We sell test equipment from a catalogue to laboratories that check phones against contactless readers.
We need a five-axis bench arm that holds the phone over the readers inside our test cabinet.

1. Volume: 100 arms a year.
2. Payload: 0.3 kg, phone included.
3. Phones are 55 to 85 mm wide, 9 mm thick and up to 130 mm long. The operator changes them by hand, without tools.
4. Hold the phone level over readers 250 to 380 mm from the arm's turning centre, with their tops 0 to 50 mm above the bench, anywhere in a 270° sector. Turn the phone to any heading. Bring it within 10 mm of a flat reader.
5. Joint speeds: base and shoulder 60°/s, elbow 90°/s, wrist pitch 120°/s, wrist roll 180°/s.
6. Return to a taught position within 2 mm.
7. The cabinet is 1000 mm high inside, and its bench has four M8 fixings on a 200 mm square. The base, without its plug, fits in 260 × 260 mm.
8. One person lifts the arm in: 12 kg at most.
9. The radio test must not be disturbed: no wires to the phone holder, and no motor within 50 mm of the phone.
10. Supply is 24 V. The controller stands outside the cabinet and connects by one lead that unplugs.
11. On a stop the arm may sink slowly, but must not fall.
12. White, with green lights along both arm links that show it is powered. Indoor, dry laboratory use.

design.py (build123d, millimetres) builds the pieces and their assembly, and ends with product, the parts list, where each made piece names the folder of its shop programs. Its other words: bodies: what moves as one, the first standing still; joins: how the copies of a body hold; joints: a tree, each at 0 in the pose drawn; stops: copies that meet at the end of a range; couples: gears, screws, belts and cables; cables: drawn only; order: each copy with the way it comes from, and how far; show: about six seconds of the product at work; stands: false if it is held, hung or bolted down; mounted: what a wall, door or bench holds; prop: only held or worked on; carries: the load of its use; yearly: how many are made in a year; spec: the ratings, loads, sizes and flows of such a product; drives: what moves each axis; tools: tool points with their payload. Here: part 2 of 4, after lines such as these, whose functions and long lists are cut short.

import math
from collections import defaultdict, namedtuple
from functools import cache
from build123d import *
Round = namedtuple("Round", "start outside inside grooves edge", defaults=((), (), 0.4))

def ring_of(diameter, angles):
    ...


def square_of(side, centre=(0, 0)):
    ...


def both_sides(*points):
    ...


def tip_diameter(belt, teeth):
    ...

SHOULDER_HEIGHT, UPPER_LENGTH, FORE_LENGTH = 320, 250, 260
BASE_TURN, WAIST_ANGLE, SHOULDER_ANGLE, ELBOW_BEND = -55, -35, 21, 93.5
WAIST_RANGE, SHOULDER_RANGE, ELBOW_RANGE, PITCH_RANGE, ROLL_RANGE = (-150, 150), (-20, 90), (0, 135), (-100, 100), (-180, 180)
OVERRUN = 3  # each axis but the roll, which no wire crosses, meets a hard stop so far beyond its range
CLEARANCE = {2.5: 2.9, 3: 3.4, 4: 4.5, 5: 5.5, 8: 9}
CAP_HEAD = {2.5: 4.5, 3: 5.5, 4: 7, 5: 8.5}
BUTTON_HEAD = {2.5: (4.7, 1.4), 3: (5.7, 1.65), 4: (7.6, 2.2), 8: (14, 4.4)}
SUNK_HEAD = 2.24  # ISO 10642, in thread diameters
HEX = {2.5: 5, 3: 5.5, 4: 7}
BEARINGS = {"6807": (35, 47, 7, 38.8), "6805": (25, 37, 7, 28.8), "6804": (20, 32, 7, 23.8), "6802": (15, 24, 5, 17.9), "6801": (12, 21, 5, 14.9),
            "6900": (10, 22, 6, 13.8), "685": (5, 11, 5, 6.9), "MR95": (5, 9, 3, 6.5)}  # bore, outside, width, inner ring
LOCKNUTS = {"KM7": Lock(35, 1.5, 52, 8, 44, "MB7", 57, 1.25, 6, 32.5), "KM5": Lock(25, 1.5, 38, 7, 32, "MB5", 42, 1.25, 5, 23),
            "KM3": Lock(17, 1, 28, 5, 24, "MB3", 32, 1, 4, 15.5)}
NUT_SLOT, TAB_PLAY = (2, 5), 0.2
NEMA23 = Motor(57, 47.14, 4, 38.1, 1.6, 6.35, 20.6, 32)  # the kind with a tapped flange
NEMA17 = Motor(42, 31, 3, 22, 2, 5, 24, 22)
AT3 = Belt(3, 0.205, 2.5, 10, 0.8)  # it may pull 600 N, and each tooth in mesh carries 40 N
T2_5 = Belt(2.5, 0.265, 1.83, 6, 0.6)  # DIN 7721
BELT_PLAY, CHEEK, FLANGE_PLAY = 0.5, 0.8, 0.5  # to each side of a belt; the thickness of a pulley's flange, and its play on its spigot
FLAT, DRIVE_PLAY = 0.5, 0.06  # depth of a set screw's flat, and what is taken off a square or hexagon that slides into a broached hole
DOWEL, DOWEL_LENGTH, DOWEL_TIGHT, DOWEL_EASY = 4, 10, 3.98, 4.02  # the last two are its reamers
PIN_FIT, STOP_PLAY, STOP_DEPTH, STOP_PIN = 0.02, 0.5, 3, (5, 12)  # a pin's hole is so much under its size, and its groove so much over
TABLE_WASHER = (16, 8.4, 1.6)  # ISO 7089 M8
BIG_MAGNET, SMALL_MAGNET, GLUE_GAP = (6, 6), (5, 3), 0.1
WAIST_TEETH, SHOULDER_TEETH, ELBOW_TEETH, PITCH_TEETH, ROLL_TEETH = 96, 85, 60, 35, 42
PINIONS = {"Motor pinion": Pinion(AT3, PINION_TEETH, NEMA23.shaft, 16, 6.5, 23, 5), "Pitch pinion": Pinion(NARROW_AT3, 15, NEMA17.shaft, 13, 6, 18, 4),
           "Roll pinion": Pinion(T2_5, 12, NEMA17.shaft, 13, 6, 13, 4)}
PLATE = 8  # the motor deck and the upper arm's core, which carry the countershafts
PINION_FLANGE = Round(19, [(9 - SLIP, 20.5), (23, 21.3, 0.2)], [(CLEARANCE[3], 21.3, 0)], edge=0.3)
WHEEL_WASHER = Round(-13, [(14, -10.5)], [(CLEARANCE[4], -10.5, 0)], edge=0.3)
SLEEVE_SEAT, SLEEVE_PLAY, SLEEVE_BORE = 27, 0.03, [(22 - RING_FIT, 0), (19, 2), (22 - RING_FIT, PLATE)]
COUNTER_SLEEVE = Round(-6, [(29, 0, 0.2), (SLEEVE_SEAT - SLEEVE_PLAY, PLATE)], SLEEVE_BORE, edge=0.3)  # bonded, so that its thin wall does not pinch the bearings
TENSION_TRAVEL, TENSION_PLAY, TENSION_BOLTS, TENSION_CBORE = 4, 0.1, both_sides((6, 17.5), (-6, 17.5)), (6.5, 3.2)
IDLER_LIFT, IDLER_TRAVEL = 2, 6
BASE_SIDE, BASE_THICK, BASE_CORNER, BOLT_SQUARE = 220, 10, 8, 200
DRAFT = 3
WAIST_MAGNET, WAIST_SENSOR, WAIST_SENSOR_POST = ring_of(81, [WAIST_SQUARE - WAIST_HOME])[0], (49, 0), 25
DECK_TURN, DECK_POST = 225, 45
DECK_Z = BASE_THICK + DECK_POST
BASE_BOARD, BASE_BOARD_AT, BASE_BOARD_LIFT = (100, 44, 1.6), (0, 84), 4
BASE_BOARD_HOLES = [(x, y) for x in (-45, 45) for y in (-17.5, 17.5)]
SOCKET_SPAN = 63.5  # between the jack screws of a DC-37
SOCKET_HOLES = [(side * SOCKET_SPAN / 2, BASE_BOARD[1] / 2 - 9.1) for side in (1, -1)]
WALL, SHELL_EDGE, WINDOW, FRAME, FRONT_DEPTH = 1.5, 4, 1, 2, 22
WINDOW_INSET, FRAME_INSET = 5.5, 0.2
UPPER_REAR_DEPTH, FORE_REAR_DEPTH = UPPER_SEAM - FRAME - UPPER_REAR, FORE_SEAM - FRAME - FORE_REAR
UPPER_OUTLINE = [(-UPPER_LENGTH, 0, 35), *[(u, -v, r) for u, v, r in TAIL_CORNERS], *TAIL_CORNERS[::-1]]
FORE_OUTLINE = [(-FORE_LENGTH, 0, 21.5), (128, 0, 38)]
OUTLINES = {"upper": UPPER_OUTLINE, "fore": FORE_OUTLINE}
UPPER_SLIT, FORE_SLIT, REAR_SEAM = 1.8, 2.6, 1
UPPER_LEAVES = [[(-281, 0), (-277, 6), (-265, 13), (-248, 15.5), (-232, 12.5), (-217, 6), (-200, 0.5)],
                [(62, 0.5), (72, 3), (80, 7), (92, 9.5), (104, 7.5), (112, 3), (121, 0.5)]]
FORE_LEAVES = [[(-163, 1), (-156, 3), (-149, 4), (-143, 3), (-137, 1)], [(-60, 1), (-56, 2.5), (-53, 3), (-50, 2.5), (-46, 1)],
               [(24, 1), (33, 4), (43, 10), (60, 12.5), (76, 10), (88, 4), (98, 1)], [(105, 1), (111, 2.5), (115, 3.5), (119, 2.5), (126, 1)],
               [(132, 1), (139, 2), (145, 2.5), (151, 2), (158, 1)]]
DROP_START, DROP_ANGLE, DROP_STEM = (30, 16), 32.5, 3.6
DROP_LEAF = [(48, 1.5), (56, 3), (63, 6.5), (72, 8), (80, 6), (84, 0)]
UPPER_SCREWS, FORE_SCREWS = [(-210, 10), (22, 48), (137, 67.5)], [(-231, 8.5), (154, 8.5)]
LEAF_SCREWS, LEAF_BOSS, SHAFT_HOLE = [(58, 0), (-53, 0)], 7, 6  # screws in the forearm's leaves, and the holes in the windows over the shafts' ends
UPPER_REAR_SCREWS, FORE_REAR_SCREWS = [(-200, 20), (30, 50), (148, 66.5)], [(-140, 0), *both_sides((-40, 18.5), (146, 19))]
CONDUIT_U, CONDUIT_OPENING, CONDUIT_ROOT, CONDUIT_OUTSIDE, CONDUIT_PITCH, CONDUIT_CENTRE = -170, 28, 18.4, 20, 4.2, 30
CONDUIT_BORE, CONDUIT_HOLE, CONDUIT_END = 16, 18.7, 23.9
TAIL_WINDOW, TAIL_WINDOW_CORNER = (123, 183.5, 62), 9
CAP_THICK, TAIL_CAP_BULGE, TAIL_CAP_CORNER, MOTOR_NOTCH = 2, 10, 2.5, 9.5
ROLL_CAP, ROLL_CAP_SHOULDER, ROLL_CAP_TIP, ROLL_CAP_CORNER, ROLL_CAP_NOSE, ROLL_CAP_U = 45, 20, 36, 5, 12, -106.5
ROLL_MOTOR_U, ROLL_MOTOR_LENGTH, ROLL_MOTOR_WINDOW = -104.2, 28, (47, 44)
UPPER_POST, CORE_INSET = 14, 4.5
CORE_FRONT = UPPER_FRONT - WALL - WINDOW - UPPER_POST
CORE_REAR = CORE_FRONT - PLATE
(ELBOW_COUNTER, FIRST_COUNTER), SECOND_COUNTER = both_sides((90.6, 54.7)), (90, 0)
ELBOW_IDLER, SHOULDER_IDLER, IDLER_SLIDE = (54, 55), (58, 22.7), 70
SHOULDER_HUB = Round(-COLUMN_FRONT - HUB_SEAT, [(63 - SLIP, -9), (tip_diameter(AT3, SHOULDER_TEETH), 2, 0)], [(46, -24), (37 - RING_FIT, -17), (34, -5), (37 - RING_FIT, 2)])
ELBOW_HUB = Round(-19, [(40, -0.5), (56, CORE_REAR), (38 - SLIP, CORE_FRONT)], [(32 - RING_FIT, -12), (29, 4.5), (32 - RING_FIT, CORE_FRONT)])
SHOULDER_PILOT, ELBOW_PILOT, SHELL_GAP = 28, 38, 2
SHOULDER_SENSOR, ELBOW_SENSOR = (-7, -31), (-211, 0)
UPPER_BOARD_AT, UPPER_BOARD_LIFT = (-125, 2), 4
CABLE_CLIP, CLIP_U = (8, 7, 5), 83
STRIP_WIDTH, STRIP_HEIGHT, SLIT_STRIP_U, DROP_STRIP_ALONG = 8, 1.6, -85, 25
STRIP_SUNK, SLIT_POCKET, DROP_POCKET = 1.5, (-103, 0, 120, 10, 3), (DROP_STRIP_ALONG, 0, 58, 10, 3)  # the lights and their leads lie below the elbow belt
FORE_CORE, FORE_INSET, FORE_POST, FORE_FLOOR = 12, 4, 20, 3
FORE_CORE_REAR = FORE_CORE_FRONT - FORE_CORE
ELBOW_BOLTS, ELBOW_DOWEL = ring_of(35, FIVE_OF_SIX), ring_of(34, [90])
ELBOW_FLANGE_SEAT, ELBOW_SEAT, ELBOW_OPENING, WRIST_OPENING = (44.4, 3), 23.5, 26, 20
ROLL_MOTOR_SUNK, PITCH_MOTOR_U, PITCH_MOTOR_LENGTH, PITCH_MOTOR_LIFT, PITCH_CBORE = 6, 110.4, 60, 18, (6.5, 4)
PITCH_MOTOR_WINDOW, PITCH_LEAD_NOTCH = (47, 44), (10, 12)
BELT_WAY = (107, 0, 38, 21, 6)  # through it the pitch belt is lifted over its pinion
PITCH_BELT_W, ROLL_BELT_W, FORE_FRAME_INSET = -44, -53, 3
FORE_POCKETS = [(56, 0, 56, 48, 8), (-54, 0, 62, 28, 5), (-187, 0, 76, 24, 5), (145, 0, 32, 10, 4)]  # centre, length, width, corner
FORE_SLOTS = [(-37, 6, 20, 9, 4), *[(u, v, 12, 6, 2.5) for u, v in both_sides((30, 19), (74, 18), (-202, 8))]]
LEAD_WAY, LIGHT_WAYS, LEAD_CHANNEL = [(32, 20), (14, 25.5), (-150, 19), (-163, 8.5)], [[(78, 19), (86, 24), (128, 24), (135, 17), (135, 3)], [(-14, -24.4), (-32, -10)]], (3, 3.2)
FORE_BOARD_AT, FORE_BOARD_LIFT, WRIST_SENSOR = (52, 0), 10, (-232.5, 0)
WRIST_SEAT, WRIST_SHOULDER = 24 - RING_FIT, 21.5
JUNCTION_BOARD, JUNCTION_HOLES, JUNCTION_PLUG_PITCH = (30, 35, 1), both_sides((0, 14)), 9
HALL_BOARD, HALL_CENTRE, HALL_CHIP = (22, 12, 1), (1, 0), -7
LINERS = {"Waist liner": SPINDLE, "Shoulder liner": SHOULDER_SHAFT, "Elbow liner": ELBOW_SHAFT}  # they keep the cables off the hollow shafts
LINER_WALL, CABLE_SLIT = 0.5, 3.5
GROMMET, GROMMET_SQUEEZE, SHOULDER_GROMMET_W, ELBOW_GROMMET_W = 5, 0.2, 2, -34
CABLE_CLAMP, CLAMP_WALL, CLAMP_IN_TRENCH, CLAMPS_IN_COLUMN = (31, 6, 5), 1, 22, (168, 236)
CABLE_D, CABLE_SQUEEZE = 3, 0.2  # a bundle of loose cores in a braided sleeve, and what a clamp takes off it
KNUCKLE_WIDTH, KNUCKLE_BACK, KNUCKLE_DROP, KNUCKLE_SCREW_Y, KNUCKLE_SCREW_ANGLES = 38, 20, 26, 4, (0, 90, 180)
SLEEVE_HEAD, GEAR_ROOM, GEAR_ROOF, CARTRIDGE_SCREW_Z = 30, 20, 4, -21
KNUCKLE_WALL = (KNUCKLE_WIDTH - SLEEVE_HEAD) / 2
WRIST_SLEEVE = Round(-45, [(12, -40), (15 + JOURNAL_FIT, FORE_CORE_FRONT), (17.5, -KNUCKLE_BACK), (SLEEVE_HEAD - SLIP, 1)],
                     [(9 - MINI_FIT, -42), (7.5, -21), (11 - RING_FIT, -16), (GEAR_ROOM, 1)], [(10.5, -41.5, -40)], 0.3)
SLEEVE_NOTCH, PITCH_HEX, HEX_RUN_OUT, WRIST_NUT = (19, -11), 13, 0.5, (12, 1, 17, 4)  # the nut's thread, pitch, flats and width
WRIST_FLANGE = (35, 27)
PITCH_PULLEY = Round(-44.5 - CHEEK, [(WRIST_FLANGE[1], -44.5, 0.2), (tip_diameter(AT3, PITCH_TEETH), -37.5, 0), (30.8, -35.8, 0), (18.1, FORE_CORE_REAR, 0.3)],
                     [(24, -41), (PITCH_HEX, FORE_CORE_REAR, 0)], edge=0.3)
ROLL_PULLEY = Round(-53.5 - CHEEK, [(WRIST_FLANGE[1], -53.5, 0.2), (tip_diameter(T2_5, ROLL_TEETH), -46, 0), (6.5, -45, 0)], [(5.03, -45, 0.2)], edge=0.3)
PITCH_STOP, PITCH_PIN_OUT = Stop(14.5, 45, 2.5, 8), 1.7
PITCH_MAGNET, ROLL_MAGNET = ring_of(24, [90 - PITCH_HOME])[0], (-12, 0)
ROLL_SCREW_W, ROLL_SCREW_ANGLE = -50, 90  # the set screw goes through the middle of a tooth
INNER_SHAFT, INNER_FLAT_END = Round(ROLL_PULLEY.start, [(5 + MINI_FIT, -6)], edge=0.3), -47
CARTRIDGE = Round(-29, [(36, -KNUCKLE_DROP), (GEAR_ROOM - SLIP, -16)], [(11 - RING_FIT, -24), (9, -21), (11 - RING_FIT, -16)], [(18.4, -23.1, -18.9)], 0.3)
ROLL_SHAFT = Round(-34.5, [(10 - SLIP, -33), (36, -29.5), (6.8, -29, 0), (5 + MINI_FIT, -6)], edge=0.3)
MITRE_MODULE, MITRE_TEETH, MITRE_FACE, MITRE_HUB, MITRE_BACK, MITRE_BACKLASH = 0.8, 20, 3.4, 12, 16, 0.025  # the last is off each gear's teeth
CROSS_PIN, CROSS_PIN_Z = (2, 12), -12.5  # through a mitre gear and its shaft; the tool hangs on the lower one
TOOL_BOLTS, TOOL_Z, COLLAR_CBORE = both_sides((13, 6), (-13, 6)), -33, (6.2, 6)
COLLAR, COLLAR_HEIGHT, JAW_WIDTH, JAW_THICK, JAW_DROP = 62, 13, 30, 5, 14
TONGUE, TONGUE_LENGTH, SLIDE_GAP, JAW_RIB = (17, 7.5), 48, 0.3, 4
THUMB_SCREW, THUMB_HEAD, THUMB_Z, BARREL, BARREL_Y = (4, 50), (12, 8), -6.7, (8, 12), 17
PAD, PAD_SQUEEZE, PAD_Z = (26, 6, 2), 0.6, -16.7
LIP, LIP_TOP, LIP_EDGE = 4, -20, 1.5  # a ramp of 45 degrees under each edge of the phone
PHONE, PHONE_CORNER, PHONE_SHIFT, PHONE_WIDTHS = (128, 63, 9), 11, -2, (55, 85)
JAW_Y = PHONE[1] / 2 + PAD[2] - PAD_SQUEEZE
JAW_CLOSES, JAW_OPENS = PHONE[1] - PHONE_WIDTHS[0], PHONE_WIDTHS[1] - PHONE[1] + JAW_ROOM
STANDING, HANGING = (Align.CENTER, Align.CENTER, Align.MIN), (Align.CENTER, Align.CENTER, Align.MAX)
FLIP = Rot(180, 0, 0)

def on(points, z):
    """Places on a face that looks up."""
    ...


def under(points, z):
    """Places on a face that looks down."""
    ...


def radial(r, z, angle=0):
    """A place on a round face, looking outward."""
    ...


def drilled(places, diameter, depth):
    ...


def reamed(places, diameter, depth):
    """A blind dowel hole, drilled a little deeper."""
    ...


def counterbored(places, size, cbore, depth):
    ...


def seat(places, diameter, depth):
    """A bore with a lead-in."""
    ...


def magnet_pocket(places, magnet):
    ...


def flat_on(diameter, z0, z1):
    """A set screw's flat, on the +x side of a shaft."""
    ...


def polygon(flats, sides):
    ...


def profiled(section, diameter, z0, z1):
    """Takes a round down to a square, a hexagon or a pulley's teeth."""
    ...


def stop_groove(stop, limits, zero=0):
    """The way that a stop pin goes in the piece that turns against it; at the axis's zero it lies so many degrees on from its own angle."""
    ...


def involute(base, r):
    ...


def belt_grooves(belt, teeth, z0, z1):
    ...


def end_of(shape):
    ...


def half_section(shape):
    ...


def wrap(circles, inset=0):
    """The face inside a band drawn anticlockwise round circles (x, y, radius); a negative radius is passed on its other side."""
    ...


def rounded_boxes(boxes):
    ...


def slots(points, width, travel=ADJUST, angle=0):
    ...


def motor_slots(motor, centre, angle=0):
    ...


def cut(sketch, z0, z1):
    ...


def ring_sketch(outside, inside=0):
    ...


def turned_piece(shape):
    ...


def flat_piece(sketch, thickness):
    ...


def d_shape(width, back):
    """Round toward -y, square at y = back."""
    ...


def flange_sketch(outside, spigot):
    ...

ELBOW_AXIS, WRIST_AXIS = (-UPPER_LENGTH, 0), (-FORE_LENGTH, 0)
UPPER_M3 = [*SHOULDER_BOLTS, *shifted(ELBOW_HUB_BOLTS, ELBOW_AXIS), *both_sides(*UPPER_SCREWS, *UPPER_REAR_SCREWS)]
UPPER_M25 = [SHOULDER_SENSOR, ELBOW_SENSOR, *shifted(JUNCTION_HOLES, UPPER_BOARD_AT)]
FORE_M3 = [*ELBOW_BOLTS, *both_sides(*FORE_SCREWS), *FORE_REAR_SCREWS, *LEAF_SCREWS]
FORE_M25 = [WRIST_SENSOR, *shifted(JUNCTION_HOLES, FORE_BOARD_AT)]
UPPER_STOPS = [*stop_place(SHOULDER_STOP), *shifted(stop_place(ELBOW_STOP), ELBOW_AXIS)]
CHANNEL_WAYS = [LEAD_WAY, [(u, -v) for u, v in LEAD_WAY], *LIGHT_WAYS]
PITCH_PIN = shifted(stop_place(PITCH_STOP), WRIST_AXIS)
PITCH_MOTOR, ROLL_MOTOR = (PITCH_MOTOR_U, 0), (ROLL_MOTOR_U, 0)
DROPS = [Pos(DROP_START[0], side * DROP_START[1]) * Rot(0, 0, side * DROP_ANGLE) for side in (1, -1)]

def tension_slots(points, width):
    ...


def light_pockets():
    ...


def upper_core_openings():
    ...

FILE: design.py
def make_upper_core():
    with BuildPart() as core:
        extrude(wrap(UPPER_OUTLINE, CORE_INSET), amount=PLATE)
        cut(upper_core_openings(), 0, PLATE)
        cut(tension_slots([(0, 0)], SLEEVE_SEAT + TENSION_PLAY) + tension_slots(TENSION_BOLTS, CLEARANCE[3]), 0, PLATE)
        cut(tension_slots(TENSION_BOLTS, TENSION_CBORE[0]), PLATE - TENSION_CBORE[1], PLATE)
        cut(light_pockets(), PLATE - STRIP_SUNK, PLATE)
        seat(on([SECOND_COUNTER], PLATE), SLEEVE_SEAT, PLATE)
        seat(on([(0, 0)], PLATE), SHOULDER_PILOT, PLATE)
        seat(under([ELBOW_AXIS], 0), ELBOW_PILOT, PLATE)
        drilled(on([ELBOW_IDLER], PLATE), CLEARANCE[4], PLATE)
        drilled(on(UPPER_STOPS, PLATE), STOP_PIN[0] - PIN_FIT, PLATE)
        drilled(on(UPPER_M3, PLATE), 3, PLATE)
        drilled(on(UPPER_M25, PLATE), 2.5, PLATE)
    return core.part


def fore_core_openings():
    return rounded_boxes([*FORE_SLOTS, BELT_WAY]) + motor_slots(NEMA17, ROLL_MOTOR) + slots(square_of(NEMA17.bolts, PITCH_MOTOR), CLEARANCE[3])


def fore_pockets():
    with BuildSketch() as sketch:
        add(rounded_boxes(FORE_POCKETS))
        with Locations(*LEAF_SCREWS):
            Circle(LEAF_BOSS / 2, mode=Mode.SUBTRACT)
    return sketch.sketch


def lead_channels():
    with BuildSketch() as sketch:
        for corners in CHANNEL_WAYS:
            for a, b in zip(corners, corners[1:]):
                SlotCenterPoint((Vector(a) + Vector(b)) / 2, b, LEAD_CHANNEL[0])
    return sketch.sketch


def roll_motor_recess():
    return rounded_boxes([(*ROLL_MOTOR, ROLL_MOTOR_WINDOW[0], 80, 5)])


def make_fore_core():
    width = BEARINGS["6802"][2]
    with BuildPart() as core:
        extrude(wrap(FORE_OUTLINE, FORE_INSET), amount=FORE_CORE)
        cut(fore_pockets(), FORE_FLOOR, FORE_CORE)
        cut(lead_channels(), FORE_CORE - LEAD_CHANNEL[1], FORE_CORE)
        cut(roll_motor_recess(), FORE_CORE - ROLL_MOTOR_SUNK, FORE_CORE)
        cut(slots(square_of(NEMA17.bolts, PITCH_MOTOR), PITCH_CBORE[0]), FORE_CORE - PITCH_CBORE[1], FORE_CORE)
        cut(fore_core_openings(), 0, FORE_CORE)
        drilled(under([(0, 0)], 0), *ELBOW_FLANGE_SEAT)
        seat(under([(0, 0)], ELBOW_FLANGE_SEAT[1]), ELBOW_SEAT, FORE_CORE)
        drilled(under(ELBOW_DOWEL, 0), DOWEL_TIGHT, FORE_CORE)
        drilled(on([WRIST_AXIS], FORE_CORE), WRIST_SHOULDER, FORE_CORE)
        seat(on([WRIST_AXIS], FORE_CORE) + under([WRIST_AXIS], 0), WRIST_SEAT, width)
        reamed(under(PITCH_PIN, 0), PITCH_STOP.pin - PIN_FIT, PITCH_STOP.length - PITCH_PIN_OUT)
        drilled(on(FORE_M3, FORE_CORE), 3, FORE_CORE)
        drilled(on(FORE_M25, FORE_CORE), 2.5, FORE_CORE)
    return core.part


# ================================================================ shells, windows and frames
@cache
def tray_body(link, depth, inset=0):
    """A drafted tray with a rounded edge; its rim lies on z = 0."""
    with BuildPart() as body:
        extrude(wrap(OUTLINES[link], inset), amount=depth - inset, taper=DRAFT)
        fillet(body.faces().sort_by(Axis.Z)[-1].edges(), SHELL_EDGE - inset)
    return body.part


def leaf(points):
    """A leaf-shaped opening from its half widths along u."""
    with BuildSketch() as sketch:
        with BuildLine() as half:
            Spline(*points)
            Polyline(*dict.fromkeys([points[-1], (points[-1][0], 0), (points[0][0], 0), points[0]]))
        make_face()
        mirror(about=Plane.XZ)
    return sketch.sketch


def tail_window():
    u0, u1, v = TAIL_WINDOW
    return rounded_boxes([((u0 + u1) / 2, 0, u1 - u0, 2 * v, TAIL_WINDOW_CORNER)])


def upper_front_openings():
    stem = DROP_LEAF[1][0]
    with BuildSketch() as sketch:
        for points in UPPER_LEAVES:
            add(leaf(points))
        add(DROPS[0] * (leaf(DROP_LEAF) + slots([(stem / 2, 0)], DROP_STEM, stem)))
        add(tail_window())
        with Locations((CONDUIT_U, 0)):
            Circle(CONDUIT_OPENING / 2)
    return sketch.sketch


def upper_rear_openings():
    with BuildSketch() as sketch:
        Circle((SHOULDER_HUB.outside[0][0] + SHELL_GAP) / 2)
        with Locations(ELBOW_AXIS):
            Circle((ELBOW_HUB.outside[0][0] + SHELL_GAP) / 2)
    return sketch.sketch


def fore_passages():
    """For the elbow shaft, the roll motor and the wrist sleeve."""
    with BuildSketch() as sketch:
        Circle(ELBOW_OPENING / 2)
        with Locations(WRIST_AXIS):
            Circle(WRIST_OPENING / 2)
        add(rounded_boxes([(*ROLL_MOTOR, *ROLL_MOTOR_WINDOW, 3)]))
    return sketch.sketch


def fore_front_openings():
    return fore_passages() + [leaf(points) for points in FORE_LEAVES]


def fore_rear_openings():
    lead = PITCH_MOTOR_U - PITCH_MOTOR_WINDOW[0] / 2
    return rounded_boxes([(*PITCH_MOTOR, *PITCH_MOTOR_WINDOW, 3), (lead, 0, 2 * PITCH_LEAD_NOTCH[0], PITCH_LEAD_NOTCH[1], 4)])


Shell = namedtuple("Shell", "link depth openings screws slit seat", defaults=[WINDOW_INSET - FRAME_INSET])
UPPER_FRONT_SHELL = Shell("upper", FRONT_DEPTH, upper_front_openings, UPPER_SCREWS, UPPER_SLIT)
UPPER_REAR_SHELL = Shell("upper", UPPER_REAR_DEPTH, upper_rear_openings, UPPER_REAR_SCREWS, REAR_SEAM)
FORE_FRONT_SHELL = Shell("fore", FRONT_DEPTH, fore_front_openings, FORE_SCREWS, FORE_SLIT, FORE_INSET - FRAME_INSET)
FORE_REAR_SHELL = Shell("fore", FORE_REAR_DEPTH, fore_rear_openings, FORE_REAR_SCREWS, 0)


def tray(shell, mirrored=False):
    """A whole tray, or its half on the +v side of the slit, or that half mirrored."""
    with BuildPart() as piece:
        add(tray_body(shell.link, shell.depth))
        add(tray_body(shell.link, shell.depth, WALL), mode=Mode.SUBTRACT)
        if shell.slit:
            split(bisect_by=Plane.XZ.offset(-shell.slit / 2), keep=Keep.BOTTOM)
        cut(wrap(OUTLINES[shell.link], shell.seat), 0, shell.depth - WALL)
        cut(shell.openings(), 0, shell.depth)
        drilled(on(shell.screws, shell.depth), CLEARANCE[3], WALL)
        if mirrored:
            mirror(about=Plane.XZ, mode=Mode.REPLACE)
    return piece.part


def make_upper_shell_top():
    return tray(UPPER_FRONT_SHELL)


def make_upper_shell_bottom():
    return tray(UPPER_FRONT_SHELL, True)


def make_upper_back_bottom():
    return tray(UPPER_REAR_SHELL)


def make_upper_back_top():
    return tray(UPPER_REAR_SHELL, True)


def make_fore_shell_outer():
    return tray(FORE_FRONT_SHELL)


def make_fore_shell_inner():
    return tray(FORE_FRONT_SHELL, True)


def make_fore_back():
    return tray(FORE_REAR_SHELL)


def upper_window_sketch():
    """A slit leads from each conduit hole to the edge, so that the sheet comes off the cables."""
    with BuildSketch() as sketch:
        add(wrap(UPPER_OUTLINE, WINDOW_INSET))
        add(tail_window(), mode=Mode.SUBTRACT)
        split(bisect_by=Plane.YZ.offset(UPPER_SCREWS[-1][0] + 8), keep=Keep.BOTTOM)
        with Locations(ELBOW_AXIS, (CONDUIT_U, 0)):
            Circle(CONDUIT_HOLE / 2, mode=Mode.SUBTRACT)
            Rectangle(CABLE_SLIT, 50, align=(Align.CENTER, Align.MAX), mode=Mode.SUBTRACT)
        with Locations(*both_sides(*UPPER_SCREWS)):
            Circle(CLEARANCE[3] / 2, mode=Mode.SUBTRACT)
        with Locations(ELBOW_COUNTER, FIRST_COUNTER, SECOND_COUNTER):
            Circle(SHAFT_HOLE / 2, mode=Mode.SUBTRACT)
    return sketch.sketch


def fore_sheet(u0, u1):
    """A stretch of the forearm's window. It is open to one side at the elbow shaft, and so slides out."""
    with BuildSketch() as sketch:
        add(wrap(FORE_OUTLINE, FORE_INSET))
        with Locations((u0, 0)):
            Rectangle(u1 - u0, 100, align=(Align.MIN, Align.CENTER), mode=Mode.INTERSECT)
        add(d_shape(ELBOW_OPENING, 50), mode=Mode.SUBTRACT)
        with Locations(*both_sides(*FORE_SCREWS), *LEAF_SCREWS):
            Circle(CLEARANCE[3] / 2, mode=Mode.SUBTRACT)
        with Locations(PITCH_MOTOR):
            Circle(SHAFT_HOLE / 2, mode=Mode.SUBTRACT)
    return sketch.sketch


def fore_window_sketch():
    return fore_sheet(ROLL_MOTOR_U + ROLL_MOTOR_WINDOW[0] / 2, FORE_LENGTH)


def wrist_window_sketch():
    return fore_sheet(WRIST_OPENING / 2 - FORE_LENGTH, ROLL_MOTOR_U - ROLL_MOTOR_WINDOW[0] / 2)


def upper_frame_sketch():
    return wrap(UPPER_OUTLINE, FRAME_INSET) - wrap(UPPER_OUTLINE, CORE_INSET - FRAME_INSET)


def fore_frame_sketch():
    return wrap(FORE_OUTLINE, FRAME_INSET) - wrap(FORE_OUTLINE, FORE_FRAME_INSET)


def make_upper_window():
    return flat_piece(upper_window_sketch(), WINDOW)


def make_fore_window():
    return flat_piece(fore_window_sketch(), WINDOW)


def make_wrist_window():
    return flat_piece(wrist_window_sketch(), WINDOW)


def make_upper_frame():
    return flat_piece(upper_frame_sketch(), FRAME)


def make_fore_frame():
    return flat_piece(fore_frame_sketch(), FRAME)


def notched_square(side):
    with BuildSketch() as sketch:
        Rectangle(side, side)
        with Locations(*square_of(side)):
            Circle(MOTOR_NOTCH, mode=Mode.SUBTRACT)
    return sketch.sketch


def tail_cap_sketch():
    half, chord = NEMA23.side / 2, NEMA23.side / 2 - MOTOR_NOTCH
    with BuildSketch() as sketch:
        with BuildLine():
            ThreePointArc((-half, chord), (-half - TAIL_CAP_BULGE, 0), (-half, -chord))
            Line((-half, -chord), (-half, chord))
        make_face()
        add(notched_square(NEMA23.side))
        fillet(sketch.vertices(), TAIL_CAP_CORNER)
    return sketch.sketch


def roll_cap_sketch():
    """Square over the motor, with a rounded gable over its lead."""
    half = ROLL_CAP / 2
    with BuildSketch() as sketch:
        Polygon((ROLL_CAP_TIP, 0), (ROLL_CAP_SHOULDER, half), (-half, half), (-half, -half), (ROLL_CAP_SHOULDER, -half), align=None)
        fillet(sketch.vertices().sort_by(Axis.X)[:-1], ROLL_CAP_CORNER)
        fillet(sketch.vertices().sort_by(Axis.X)[-1], ROLL_CAP_NOSE)
    return sketch.sketch


def make_tail_cap():
    return flat_piece(tail_cap_sketch(), CAP_THICK)


def make_roll_cap():
    return flat_piece(roll_cap_sketch(), CAP_THICK)


# ================================================================ wrist and clamp
SLEEVE_THREADS = [radial(SLEEVE_HEAD / 2, -KNUCKLE_SCREW_Y, angle) for angle in KNUCKLE_SCREW_ANGLES]


def make_wrist_sleeve():
    """Along the pitch axis; its -y side is notched for the roll shaft's gear, and its rear end has a hexagon and a thread for the pitch pulley."""
    width, floor = SLEEVE_NOTCH
    with BuildPart() as sleeve:
        revolve(half_section(WRIST_SLEEVE), Axis.Z)
        with Locations((0, 0, floor)):
            Box(width, SLEEVE_HEAD, SLEEVE_HEAD, align=(Align.CENTER, Align.MAX, Align.MIN), mode=Mode.SUBTRACT)
        drilled(SLEEVE_THREADS, 3, SLEEVE_HEAD / 4)
        profiled(polygon(PITCH_HEX - DRIVE_PLAY, 6), WRIST_SLEEVE.outside[1][0], WRIST_SLEEVE.outside[0][1], FORE_CORE_REAR + HEX_RUN_OUT)
    return sleeve.part


def pitch_groove():
    return stop_groove(PITCH_STOP, PITCH_RANGE, 90)


def make_pitch_pulley():
    teeth_start, teeth_end, face = (step[1] for step in PITCH_PULLEY.outside[:3])
    with BuildPart() as pulley:
        revolve(half_section(PITCH_PULLEY), Axis.Z)
        belt_grooves(AT3, PITCH_TEETH, teeth_start, teeth_end)
        cut(polygon(PITCH_HEX, 6), PITCH_PULLEY.inside[0][1], end_of(PITCH_PULLEY))
        magnet_pocket(on([PITCH_MAGNET], face), SMALL_MAGNET)
        cut(pitch_groove(), teeth_end, face)
    return pulley.part


def make_roll_pulley():
    teeth_start, (tips, teeth_end, _) = ROLL_PULLEY.outside[0][1], ROLL_PULLEY.outside[1]
    with BuildPart() as pulley:
        revolve(half_section(ROLL_PULLEY), Axis.Z)
        belt_grooves(T2_5, ROLL_TEETH, teeth_start, teeth_end)
        drilled([radial(tips / 2, ROLL_SCREW_W, ROLL_SCREW_ANGLE)], 3, tips / 2)
        magnet_pocket(on([ROLL_MAGNET], teeth_end), SMALL_MAGNET)
    return pulley.part


def make_wrist_flange():
    return flat_piece(flange_sketch(*WRIST_FLANGE), CHEEK)


def cross_hole(diameter):
    drilled([radial(diameter / 2, CROSS_PIN_Z)], CROSS_PIN[0] - PIN_FIT, diameter)


def make_inner_shaft():
    with BuildPart() as shaft:
        revolve(half_section(INNER_SHAFT), Axis.Z)
        flat_on(INNER_SHAFT.outside[0][0], INNER_SHAFT.start, INNER_FLAT_END)
        cross_hole(INNER_SHAFT.outside[0][0])
    return shaft.part


def make_cartridge():
    return turned_piece(CARTRIDGE)


def make_roll_shaft():
    with BuildPart() as shaft:
        revolve(half_section(ROLL_SHAFT), Axis.Z)
        drilled(under(TOOL_BOLTS, TOOL_Z), 3, ROLL_SHAFT.outside[1][1] - TOOL_Z)
        cross_hole(ROLL_SHAFT.outside[-1][0])
    return shaft.part


SIDEWAYS = Rot(90, 0, 0)  # turns z to the pitch axis, pointing at -y
KNUCKLE_SCREWS = [SIDEWAYS * radial(KNUCKLE_WIDTH / 2, -KNUCKLE_SCREW_Y, angle) for angle in KNUCKLE_SCREW_ANGLES]
GREASE_PORT = radial(KNUCKLE_WIDTH / 2, 0, -90)
KNUCKLE_REAR = radial(KNUCKLE_BACK, 0, 90)
CARTRIDGE_LOCK = radial(KNUCKLE_BACK, CARTRIDGE_SCREW_Z, 90)


def knuckle_plan():
    return d_shape(KNUCKLE_WIDTH, KNUCKLE_BACK)


def knuckle_front():
    return Plane.XZ * Rot(0, 0, 180) * d_shape(KNUCKLE_WIDTH, KNUCKLE_DROP)


def make_knuckle():
    with BuildPart() as knuckle:
        extrude(knuckle_front(), amount=KNUCKLE_BACK, both=True)
        extrude(knuckle_plan(), amount=KNUCKLE_DROP, both=True, mode=Mode.INTERSECT)
        seat([KNUCKLE_REAR], SLEEVE_HEAD, KNUCKLE_BACK + end_of(WRIST_SLEEVE))
        seat(under([(0, 0)], -KNUCKLE_DROP), GEAR_ROOM, KNUCKLE_DROP + GEAR_ROOF)
        drilled(KNUCKLE_SCREWS, CLEARANCE[3], KNUCKLE_WALL + 1)
        drilled([GREASE_PORT], 3, KNUCKLE_BACK / 2)
        drilled([CARTRIDGE_LOCK], 4, KNUCKLE_BACK / 2 + 1)
    return knuckle.part


THUMB_AXIS = Pos(0, 0, THUMB_Z) * Rot(-90, 0, 0)  # its z looks along +y


def lip(face, inward):
    """The section of a jaw's lip. As the jaws close, the two ramps lift the phone against the collar."""
    tip = face + inward * LIP
    with BuildSketch(Plane.YZ) as section:
        Polygon((face, LIP_TOP), (tip, LIP_TOP - LIP), (tip, LIP_TOP - LIP - LIP_EDGE), (face, LIP_TOP - LIP - 2 * LIP_EDGE), align=None)
    return section.sketch


def make_collar():
    """z = 0 is its top. The fixed jaw hangs at -y; the sliding jaw's tongue runs in a tunnel from +y."""
    mouth, width, height = JAW_Y - JAW_CLOSES - SLIDE_GAP, TONGUE[0] + 2 * SLIDE_GAP, TONGUE[1] + 2 * SLIDE_GAP
    with BuildPart() as collar:
        with BuildSketch():
            Circle(COLLAR / 2)
            Rectangle(JAW_WIDTH, JAW_Y + JAW_THICK, align=(Align.CENTER, Align.MAX))
        extrude(amount=-COLLAR_HEIGHT)
        with Locations((0, -JAW_Y, -COLLAR_HEIGHT)):
            Box(JAW_WIDTH, JAW_THICK, JAW_DROP, align=(Align.CENTER, Align.MAX, Align.MAX))
        fillet(collar.edges().filter_by(Axis.Z).group_by(Axis.Y)[0], 1.5)
        extrude(lip(-JAW_Y, 1), amount=JAW_WIDTH / 2, both=True)
        with Locations((0, mouth - TONGUE_LENGTH, THUMB_Z)):
            Box(width, COLLAR, height, align=(Align.CENTER, Align.MIN, Align.CENTER), mode=Mode.SUBTRACT)
        with Locations((0, mouth, THUMB_Z)):
            Box(width, COLLAR, COLLAR_HEIGHT, align=(Align.CENTER, Align.MIN, Align.MAX), mode=Mode.SUBTRACT)
        drilled(on([(0, 0)], 0), ROLL_SHAFT.outside[0][0] + SLIDE_GAP, -THUMB_Z)
        drilled(on([(0, BARREL_Y)], 0), BARREL[0] + SLIDE_GAP, COLLAR_HEIGHT)
        counterbored(under(TOOL_BOLTS, -COLLAR_HEIGHT), 3, COLLAR_CBORE, COLLAR_HEIGHT)
    return collar.part


def make_sliding_jaw():
    """y = 0 is the face that takes the pad; z as on the collar. The barrel nut stands in the tongue's slot, and stops the jaw when it is wide open."""
    top, back, nut = THUMB_Z + TONGUE[1] / 2, JAW_THICK + JAW_RIB, BARREL_Y - JAW_Y
    near, far = nut + JAW_CLOSES, nut - JAW_OPENS + SLIDE_GAP
    with BuildPart() as jaw:
        with Locations((0, 0, -COLLAR_HEIGHT - SLIDE_GAP)):
            Box(JAW_WIDTH, JAW_THICK, JAW_DROP - SLIDE_GAP, align=(Align.CENTER, Align.MIN, Align.MAX))
        fillet(jaw.edges().filter_by(Axis.Z).group_by(Axis.Y)[-1], 1.5)
        extrude(lip(0, -1), amount=JAW_WIDTH / 2, both=True)
        with BuildSketch(Plane.YZ):
            Polygon((0, top), (0, -COLLAR_HEIGHT - JAW_DROP), (JAW_THICK, -COLLAR_HEIGHT - JAW_DROP), (back, -COLLAR_HEIGHT - JAW_RIB), (back, top), align=None)
            with Locations((0, THUMB_Z)):
                Rectangle(TONGUE_LENGTH, TONGUE[1], align=(Align.MAX, Align.CENTER))
        extrude(amount=TONGUE[0] / 2, both=True)
        cut(slots([(0, (near + far) / 2)], BARREL[0] + 2 * SLIDE_GAP, near - far, 90), top - TONGUE[1], top)
        drilled([THUMB_AXIS * Pos(0, 0, back)], CLEARANCE[THUMB_SCREW[0]], back - near)
    return jaw.part

def pad_sketch():
    return rounded_boxes([(0, 0, PAD[0], PAD[1], 2)])


def make_jaw_pad():
    return flat_piece(pad_sketch(), PAD[2])


# ================================================================ circuit boards
def board(size, holes, screw, centre=(0, 0)):
    with BuildPart() as piece:
        with BuildSketch():
            with Locations(centre):
                Rectangle(*size[:2])
        extrude(amount=size[2])
        drilled(on(holes, size[2]), screw + 0.2, size[2])
    return piece.part


def make_base_board():
    return board(BASE_BOARD, BASE_BOARD_HOLES + SOCKET_HOLES, 3)


def make_junction_board():
    return board(JUNCTION_BOARD, JUNCTION_HOLES, 2.5)


def make_hall_board():
    return board(HALL_BOARD, [(0, 0)], 2.5, HALL_CENTRE)


# ================================================================ bought parts
def hex_socket(size, top, depth):
    extrude(Pos(0, 0, top) * Face(Wire.make_polygon(ring_of(size / math.cos(math.pi / 6), range(0, 360, 60)))), amount=depth, dir=(0, 0, -1), mode=Mode.SUBTRACT)


def make_screw(standard, size, length):
    r, tip = size / 2, 0.12 * size
    shank = [(0, -length), (r - tip, -length), (r, tip - length)]
    with BuildPart() as screw:
        with BuildSketch(Plane.XZ):
            with BuildLine():
                if standard == "ISO4762":
                    head, top, key = CAP_HEAD[size] / 2, size, 0.8 * size
                    Polyline(*shank, (r, 0), (head, 0), (head, 0.9 * top), (head - 0.1 * top, top), (0, top), close=True)
                elif standard == "ISO7380":
                    head, top, key = BUTTON_HEAD[size][0] / 2, BUTTON_HEAD[size][1], 0.62 * size
                    Polyline((0.45 * head, top), (0, top), *shank, (r, 0), (head, 0), (head, 0.15 * top))
                    RadiusArc((head, 0.15 * top), (0.45 * head, top), -1.2 * head)
                elif standard == "ISO10642":
                    head, top, key = SUNK_HEAD * r, 0, 0.62 * size
                    Polyline(*shank, (r, r - head), (head, 0), (0, 0), close=True)
                else:
                    top, key = 0, 0.5 * size
                    Polyline(*shank, (r, 0), (0, 0), close=True)
            make_face()
        revolve(axis=Axis.Z)
        hex_socket(key, top, 0.4 * size)
    return screw.part


def make_bench_bolt():
    return make_screw("ISO7380", 8, BASE_THICK + TABLE_WASHER[2])  # it goes on into the bench, and is drawn down to the bench top


def make_ring(outside, bore, height, edge=0):
    """A washer, spacer, magnet or sleeve."""
    with BuildPart() as ring:
        revolve(half_section(Round(0, [(outside, height)], [(bore, height, 0)], edge=edge)), Axis.Z)
    return ring.part


def make_dowel(diameter, length):
    return make_ring(diameter, 0, length, diameter / 10)


def make_liner(shaft):
    bore = shaft.inside[0][0]
    return make_ring(bore - GLUE_GAP, bore - 2 * LINER_WALL, end_of(shaft) - shaft.start)


def make_grommet(shaft, ways):
    """It grips the cables in a hollow shaft, so that their twist does not reach the plugs."""
    with BuildPart() as grommet:
        Cylinder((shaft.inside[0][0] - 2 * LINER_WALL + GROMMET_SQUEEZE) / 2, GROMMET, align=STANDING)
        drilled(on(ways, GROMMET), CABLE_D, GROMMET)
    return grommet.part


def make_cable_clamp():
    length, width, height = CABLE_CLAMP
    with BuildPart() as clamp:
        Box(length, width, height, align=STANDING)
        with Locations((0, 0, height / 2)):
            Box(length - 2 * CLAMP_WALL, width, CABLE_D - CABLE_SQUEEZE, mode=Mode.SUBTRACT)
    return clamp.part


def make_cable_clip():
    length, _, height = CABLE_CLIP
    with BuildPart() as clip:
        Box(*CABLE_CLIP, align=STANDING)
        drilled([radial(length / 2, height / 2)], CABLE_D, length)
    return clip.part


POST_STUD, POST_THREAD = 6, {2.5: 8, 3: 8, 4: 10}


def make_post(size, length):
    """A male-female hexagon spacer; its stud hangs below z = 0."""
    with BuildPart() as post:
        with BuildSketch():
            RegularPolygon(HEX[size] / 2, 6, major_radius=False)
        extrude(amount=length)
        Cylinder(size / 2, POST_STUD, align=HANGING)
        drilled(on([(0, 0)], length), size, POST_THREAD[size])
    return post.part


def make_locknut(lock):
    bore, face, outside = lock.thread / 2, lock.face / 2, lock.outside / 2
    with BuildPart() as nut:
        with BuildSketch(Plane.XZ):
            Polygon((bore, 0), (face, 0), (outside, (outside - face) * math.tan(math.radians(30))), (outside, lock.width), (bore, lock.width), align=None)
        revolve(axis=Axis.Z)
        with PolarLocations(outside, 4):
            Box(2 * NUT_SLOT[0], NUT_SLOT[1], 2 * lock.width, mode=Mode.SUBTRACT)
    return nut.part


def make_lock_washer(lock):
    """Its inner tab lies in the shaft's slot, and the outer one on +x is bent into a slot of the nut."""
    bore, face, outside, thick = lock.thread / 2, lock.face / 2, lock.washer_outside / 2, lock.washer_thick
    slope, floor = math.tan(math.radians(25)), lock.outside / 2 - NUT_SLOT[0] + TAB_PLAY
    rise, bend = (outside - face) * slope, (floor - face) * slope
    with BuildPart() as washer:
        with BuildSketch(Plane.XZ):
            Polygon((bore, 0), (face, 0), (outside, rise), (outside, rise + thick), (face, thick), (bore, thick), align=None)
        revolve(axis=Axis.Z)
        with PolarLocations((face + outside) / 2 + 1, 11):
            Box(outside - face + 2, face / 3, 4 * rise, mode=Mode.SUBTRACT)
        with BuildSketch(Plane.XZ):
            Polygon((bore + 1, 0), (face, 0), (floor + thick, bend + thick * slope), (floor + thick, lock.width), (floor, lock.width), (floor, bend + thick), (face, thick), (bore + 1, thick), align=None)
        extrude(amount=lock.tab / 3, both=True)
        with Locations((lock.across - bore, 0, 0)):
            Box(lock.thread - lock.across + 1, lock.tab, thick, align=(Align.MIN, Align.CENTER, Align.MIN))
    return washer.part


def make_wrist_nut():
    size, _, flats, width = WRIST_NUT
    return flat_piece(polygon(flats, 6) - ring_sketch(size), width)


def make_thumb_screw():
    size, length = THUMB_SCREW
    with BuildPart() as screw:
        revolve(half_section(Round(-length, [(size, 0), (THUMB_HEAD[0], THUMB_HEAD[1], 0.8)])), Axis.Z)
        with Locations((0, 0, THUMB_HEAD[1] / 2)), PolarLocations(THUMB_HEAD[0] / 2, 24):
            Box(0.6, 0.6, THUMB_HEAD[1], rotation=(0, 0, 45), mode=Mode.SUBTRACT)
    return screw.part


def make_barrel_nut():
    diameter, length = BARREL
    with BuildPart() as nut:
        revolve(half_section(Round(-length / 2, [(diameter, length / 2)])), Axis.Z)
        drilled([radial(diameter / 2, 0, 90)], THUMB_SCREW[0], diameter)
    return nut.part


def make_inner_ring(name):
    bore, _, width, ring = BEARINGS[name]
    with BuildPart() as piece:
        revolve(half_section(Round(0, [(ring, width, 0)], [(bore, width)], edge=0.25)), Axis.Z)
    return piece.part


def make_outer_ring(name):
    """With its balls and its two shields, which lie below the faces."""
    bore, outside, width, ring = BEARINGS[name]
    land = outside - (ring - bore)
    with BuildPart() as piece:
        revolve(half_section(Round(0, [(outside, width, 0.25)], [(land, 0.3), (ring + 0.2, width - 0.3), (land, width)], edge=0)), Axis.Z)
    return piece.part


def make_stator(motor, length):
    """z = 0 is its mounting face, and the body hangs below it."""
    with BuildPart() as stator:
        if motor is NEMA23:
            extrude(rounded_boxes([(0, 0, motor.side, motor.side, 4)]), amount=-5)
            extrude(notched_square(motor.side), amount=-length)
        else:
            with BuildSketch() as section:
                Rectangle(motor.side, motor.side)
                chamfer(section.vertices(), 4)
            extrude(amount=-length)
        Cylinder(motor.pilot / 2, motor.pilot_height, align=STANDING)
        drilled(on([(0, 0)], motor.pilot_height), motor.shaft + 0.1, length - 2)
        drilled(on([(0, 0)], -6), motor.rotor + 0.5, length - 12)
        drilled(on(square_of(motor.bolts), 0), motor.thread, 5)
    return stator.part


def make_rotor(motor, length):
    with BuildPart() as rotor:
        revolve(half_section(Round(4 - length, [(motor.shaft, 7 - length), (motor.rotor, -7), (motor.shaft, motor.shaft_length)], edge=0.3)), Axis.Z)
        flat_on(motor.shaft, motor.pilot_height + 0.5, motor.shaft_length)
    return rotor.part


def pinion_screw_z(pinion):
    return -BELT_PLAY - CHEEK - pinion.hub_length / 2


def make_motor_pinion(pinion):
    """z = 0 is the belt's edge toward the motor."""
    z0, z1 = -BELT_PLAY, pinion.belt.width + BELT_PLAY
    steps = [(pinion.hub - 0.2, z0 - CHEEK), (pinion.flange, z0), (tip_diameter(pinion.belt, pinion.teeth), z1), (pinion.flange, z1 + CHEEK)]
    with BuildPart() as piece:
        revolve(half_section(Round(z0 - CHEEK - pinion.hub_length, steps, [(pinion.bore, z1 + CHEEK)], edge=0)), Axis.Z)
        belt_grooves(pinion.belt, pinion.teeth, z0, z1)
        drilled([radial(pinion.hub / 2, pinion_screw_z(pinion))], 3, pinion.hub / 2)
    return piece.part


def make_belt(belt, *wheels):
    """Round wheels (x, y, teeth), or with its back on a roller (x, y, -diameter). Only the backing is drawn."""
    circles = [(x, y, tip_diameter(belt, n) / 2 if n > 0 else n / 2 - belt.back) for x, y, n in wheels]
    return flat_piece(wrap(circles, -belt.back) - wrap(circles), belt.width)


def make_mitre_gear(phase):
    """The cone's apex is the origin, and the hub lies toward -z."""
    m, pitch_r = MITRE_MODULE, MITRE_MODULE * MITRE_TEETH / 2
    cone = pitch_r * math.sqrt(2)
    toe, base, slope = 1 - MITRE_FACE / cone, cone * math.cos(math.radians(20)), math.sqrt(0.5)
    flank = [(r, (math.pi * m - 2 * MITRE_BACKLASH) / (4 * cone) + involute(base, cone) - involute(base, r)) for r in (cone + k * m for k in (-1.6, -0.6, 0, 0.5, 1))]
    section = [(r * math.cos(a) - cone, side * r * math.sin(a)) for side, half in ((1, flank), (-1, flank[::-1])) for r, a in half]
    heel = [Vector(pitch_r + up * slope, across, -pitch_r + up * slope) for up, across in section]
    root = (pitch_r - 1.25 * m * slope, -pitch_r - 1.25 * m * slope)
    tooth = Solid.make_loft([Wire.make_polygon([p * f for p in heel]) for f in (1, toe)], ruled=True)
    with BuildPart() as gear:
        with BuildSketch(Plane.XZ):
            with BuildLine():
                Polyline((2.5, root[1] * toe), (root[0] * toe, root[1] * toe), root, (root[0], root[1] - 0.6), (MITRE_HUB / 2, root[1] - 0.6),
                         (MITRE_HUB / 2, 0.5 - MITRE_BACK), (3.4, 0.5 - MITRE_BACK), (3.4, -MITRE_BACK), (2.5, -MITRE_BACK), close=True)
            make_face()
        revolve(axis=Axis.Z)
        with PolarLocations(0, MITRE_TEETH, start_angle=phase):
            add(tooth)
        cross_hole(MITRE_HUB)
    return gear.part


CONDUIT_BEND = (CONDUIT_U + UPPER_LENGTH) / 2


def make_conduit():
    """Corrugated, in a half circle about the origin; each end's last rib snaps behind the window sheet."""
    leg, arc = CONDUIT_CENTRE - CONDUIT_END, math.pi * CONDUIT_BEND

    def circle(s, diameter):
        turn = min(max((s - leg) / CONDUIT_BEND, 0), math.pi)
        drop = max(leg - s, s - leg - arc, 0)
        at = (-CONDUIT_BEND * math.cos(turn), 0, CONDUIT_BEND * math.sin(turn) - drop)
        return Wire.make_circle(diameter / 2, Plane(at, x_dir=(0, 1, 0), z_dir=(math.sin(turn), 0, math.cos(turn))))

    length = arc + 2 * leg
    count, mean, wave = 8 * round(length / CONDUIT_PITCH), (CONDUIT_OUTSIDE + CONDUIT_ROOT) / 2, (CONDUIT_OUTSIDE - CONDUIT_ROOT) / 2
    stations = [(length * k / count, mean + wave * math.cos(math.pi * k / 4)) for k in range(count + 1)]
    with BuildPart() as conduit:
        add(Solid.make_loft([circle(s, d) for s, d in stations], ruled=True))
        add(Solid.make_loft([circle(s, CONDUIT_BORE) for s in (-1, *(leg + arc * k / 16 for k in range(17)), length + 1)], ruled=True), mode=Mode.SUBTRACT)
    return conduit.part


def make_led_strip(length):
    with BuildPart() as strip:
        Box(length, STRIP_WIDTH, 0.4, align=STANDING)
        with GridLocations(25 / 3, 0, round(3 * length / 25), 1):
            Box(3.5, 2.8, STRIP_HEIGHT, align=STANDING)
    return strip.part


def make_block(length, width, height):
    with BuildPart() as block:
        Box(length, width, height, align=STANDING)
    return block.part


def make_d_socket():
    """DC-37 to IEC 60807, right-angled; it stands on z = 0, with its flange at y = 0 and its mouth toward +y."""
    with BuildPart() as socket:
        Box(69.4, 12, 12.5, align=(Align.CENTER, Align.MAX, Align.MIN))
        with BuildSketch(Plane.XZ):
            with Locations((0, 6.25)):
                Trapezoid(56.4, 9.2, 80, rotation=180)
            fillet(vertices(), 2.5)
            with Locations((-SOCKET_SPAN / 2, 6.25), (SOCKET_SPAN / 2, 6.25)):
                RegularPolygon(2.4, 6, major_radius=False)
        extrude(amount=-6)
        drilled([Pos(2.77 * (k - (row - 1) / 2), 6, z) * Rot(-90, 0, 0) for row, z in ((19, 7.67), (18, 4.83)) for k in range(row)], 1.1, 4)
    return socket.part


def make_phone():
    with BuildPart() as phone:
        extrude(rounded_boxes([(0, 0, *PHONE[:2], PHONE_CORNER)]), amount=-PHONE[2])
        fillet(phone.edges().group_by(Axis.Z)[-1], 4)
        fillet(phone.edges().group_by(Axis.Z)[0], 1)
    return phone.part


# ================================================================ where everything goes
BASE = Rot(0, 0, BASE_TURN)
DECK = BASE * Rot(0, 0, DECK_TURN) * Pos(0, 0, DECK_Z)
TURRET = Location()
SHOULDER = Pos(0, 0, SHOULDER_HEIGHT) * SIDEWAYS
UPPER = SHOULDER * Rot(0, 0, -SHOULDER_ANGLE)
FORE = UPPER * Pos(*ELBOW_AXIS) * Rot(0, 0, ELBOW_BEND)
HAND = Pos((FORE * Pos(*WRIST_AXIS)).position)
WRIST = HAND * SIDEWAYS
TOOL = HAND * Pos(0, 0, TOOL_Z)

PLACES, BODIES, JOINS, JOINTS, COUPLES, DRIVES, STOPS = defaultdict(list), defaultdict(list), [], [], [], [], []
SCREW_NAMES = {"ISO4762": "Cap screw", "ISO7380": "Button screw", "ISO10642": "Countersunk screw", "ISO4026": "Set screw"}
SCREWS = {}


def way(place, local=(0, 0, 1)):
    return [round(c, 6) + 0 for c in (place * Pos(*local)).position - place.position]


def point(place, *local):
    return [round(c, 3) + 0 for c in (place * Pos(*local)).position]


def each(frame, places):
    return [frame * place for place in places]


def copy(piece, body, place):
    PLACES[piece].append(place)
    BODIES[body].append(f"{piece}-{len(PLACES[piece])}")
    return BODIES[body][-1]


def join(first, second, how):
    JOINS.append([first, second, how])


def hinge(name, fixed, moves, place, limits=None):
    JOINTS.append({"name": name, "type": "hinge", "on": fixed, "moves": moves, "at": point(place, 0, 0, 0), "axis": way(place), **({"range": limits} if limits else {})})


def stops(joint, pin, grooved):
    low, high = next(row["range"] for row in JOINTS if row["name"] == joint)
    STOPS.extend({"joint": joint, "at": at, "between": [pin, grooved]} for at in (low - OVERRUN, high + OVERRUN))


class Bench:
    """The steps that build one unit. Each piece comes in along its place's z, unless a way is given."""

    def __init__(self, name=None):
        self.name, self.steps = name, []

    def put(self, piece, body, *places, come=None, travel=30):
        names = [copy(piece, body, place) for place in places]
        self.steps.append({"put": names, "from": come or way(places[0]), "travel": travel})
        return names[0] if len(names) == 1 else names

    def screw(self, standard, size, length, body, *places):
        piece = f"{SCREW_NAMES[standard]} M{size}x{length}"
        SCREWS[piece] = (standard, size, length)
        return self.put(piece, body, *places, travel=length + (6 if standard == "ISO4026" else 2))

    def bearing(self, name, place, outer_body, inner_body, housing=None, back=False):
        outer, inner = copy(f"Bearing {name} outer", outer_body, place), copy(f"Bearing {name} inner", inner_body, place)
        self.steps.append({"put": [outer, inner], "from": way(place, (0, 0, -1 if back else 1)), "travel": 30})
        if housing:
            join(outer, housing, "press")
        return inner

    def bearings(self, name, frame, levels, outer_body, inner_body, housing, spacer, spacer_z=0):
        """A pair from both ends of a housing, with a spacer between the inner rings."""
        first = self.bearing(name, frame * Pos(0, 0, levels[0]), outer_body, inner_body, housing, back=True)
        self.put(spacer, inner_body, frame * Pos(0, 0, spacer_z), travel=40)
        return [first, self.bearing(name, frame * Pos(0, 0, levels[1]), outer_body, inner_body, housing)]

    def belt(self, piece, body, place, follows, drive, between, roller=None):
        name = copy(piece, body, place)
        self.steps.append({"put": [name], "in_place": "wound"})
        COUPLES.append({"follows": follows, "drive": drive, "between": between, "belt": name})
        if roller:
            COUPLES.append({"follows": roller, "drive": follows, "between": [BODIES[roller][0], between[0]], "belt": name, "crossed": True})
        return name

    def glue(self, piece, body, place, to, travel=10):
        name = self.put(piece, body, place, travel=travel)
        join(name, to, "glue")
        return name

    def press(self, piece, body, place, into, **way_in):
        name = self.put(piece, body, place, **way_in)
        join(name, into, "press")
        return name

    def lock(self, nut, body, place):
        lock = LOCKNUTS[nut]
        self.put(f"Lock washer {lock.washer}", body, place)
        self.put(f"Locknut {nut}", body, place * Pos(0, 0, lock.washer_thick))

    def liner(self, piece, body, place, shaft):
        return self.glue(piece, body, place * Pos(0, 0, LINERS[piece].start), shaft, 65)

    def take(self, unit, come, travel):
        self.steps += [{"group": unit.name, "steps": unit.steps}, {"put": ["@" + unit.name], "from": come, "travel": travel}]


def seated(rings, shaft):
    for ring in rings:
        join(ring, shaft, "press")


def countershaft(bench, name, body, place, bonded_in=None):
    """A pinion on one side of the plate and a wheel on the other. The wheel sits on a square, and one screw clamps it, both inner rings and the cheek against the pinion."""
    back = way(place, (0, 0, -1))
    sleeve = bench.put("Counter sleeve" if bonded_in else "Tension sleeve", body, place, come=back)
    if bonded_in:
        join(sleeve, bonded_in, "glue")
    else:
        bench.screw("ISO4762", 3, 10, body, *each(place, on(TENSION_BOLTS, PLATE - TENSION_CBORE[1])))
    rings = bench.bearings("6900", place, (COUNTER_SLEEVE.start, SLEEVE_BORE[1][1]), body, name, sleeve, "Spacer 12.5x2")
    bench.put("Pinion cheek", name, place)
    shaft = bench.put("Pinion shaft", name, place)
    seated(rings, shaft)
    bench.put("Pinion flange", name, place)
    bench.screw("ISO10642", 3, 8, name, place * Pos(0, 0, end_of(PINION_FLANGE)))
    wheel_copy = bench.put("Small wheel" if bonded_in else "Large wheel", name, place, come=back)
    bench.put("Wheel washer", name, place, come=back)
    bench.screw("ISO10642", 4, 12, name, place * Pos(0, 0, WHEEL_WASHER.start) * FLIP)
    hinge(name, body, name, place)
    return shaft, wheel_copy


def idler(bench, name, body, place):
    """Two bearings on a post, screwed fast from the other side of the plate."""
    unit, width = Bench(name), BEARINGS["6801"][2]
    post = unit.put("Idler post", body, place)
    seated([unit.bearing("6801", place * Pos(0, 0, IDLER_LIFT + k * width), name, body, back=True) for k in (1, 0)], post)
    unit.put("Spacer 14.5x2", body, place, come=way(place, (0, 0, -1)))
    bench.take(unit, way(place), 20)
    bench.screw("ISO7380", 4, 16, body, place * Pos(0, 0, -PLATE) * FLIP)
    hinge(name, body, name, place)


def motor(bench, name, kind, body, place, pinion_piece, belt_z, travel=40):
    """The pinion is set on the bench; the motor then goes in shaft first."""
    unit, rotor_body, size = Bench(name + " motor"), name + " rotor", PINIONS[pinion_piece]
    stator, rotor = copy(f"{kind} stator", body, place), copy(f"{kind} rotor", rotor_body, place)
    unit.steps.append({"put": [stator, rotor]})
    pinion = unit.put(pinion_piece, rotor_body, place * Pos(0, 0, belt_z))
    unit.screw("ISO4026", 3, size.screw, rotor_body, place * radial(size.bore / 2 - FLAT + size.screw, belt_z + pinion_screw_z(size)))
    bench.take(unit, way(place, (0, 0, -1)), travel)
    hinge(rotor_body, body, rotor_body, place)
    return stator, rotor, pinion


def drive(joint, parts, rated, peak, speed, **more):
    DRIVES.append({"joint": joint, "by": list(parts[:2]), "rated": rated, "peak": peak, "speed": speed, **more})


def hall_board(bench, body, place, length=6, come=None):
    bench.put("Hall board", body, place, come=come)
    bench.screw("ISO7380", 2.5, length, body, place * Pos(0, 0, HALL_BOARD[2]))


def junction_board(bench, body, place, lift, length):
    bench.put(f"Spacer 5x{lift}", body, *each(place, on(JUNCTION_HOLES, -lift)))
    bench.put("Junction board", body, place)
    bench.screw("ISO7380", 2.5, length, body, *each(place, on(JUNCTION_HOLES, JUNCTION_BOARD[2])))


BASE_BOARD_PLACE = BASE * Pos(*BASE_BOARD_AT, BASE_THICK + BASE_BOARD_LIFT)
WAIST_HALL = BASE * Pos(*WAIST_SENSOR, BASE_THICK + WAIST_SENSOR_POST)
SHOULDER_HALL = UPPER * Pos(*SHOULDER_SENSOR, CORE_FRONT) * Rot(0, 0, 180)
ELBOW_HALL = UPPER * Pos(*ELBOW_SENSOR, CORE_FRONT)
PITCH_HALL = FORE * Pos(*WRIST_SENSOR, FORE_CORE_REAR) * FLIP
ROLL_HALL = PITCH_HALL * Pos(0, 0, HALL_BOARD[2] + FORE_BOARD_LIFT)
UPPER_JUNCTION = UPPER * Pos(*UPPER_BOARD_AT, CORE_REAR - UPPER_BOARD_LIFT) * Rot(0, 180, 0)
FORE_JUNCTION = FORE * Pos(*FORE_BOARD_AT, FORE_CORE_REAR - FORE_BOARD_LIFT) * FLIP
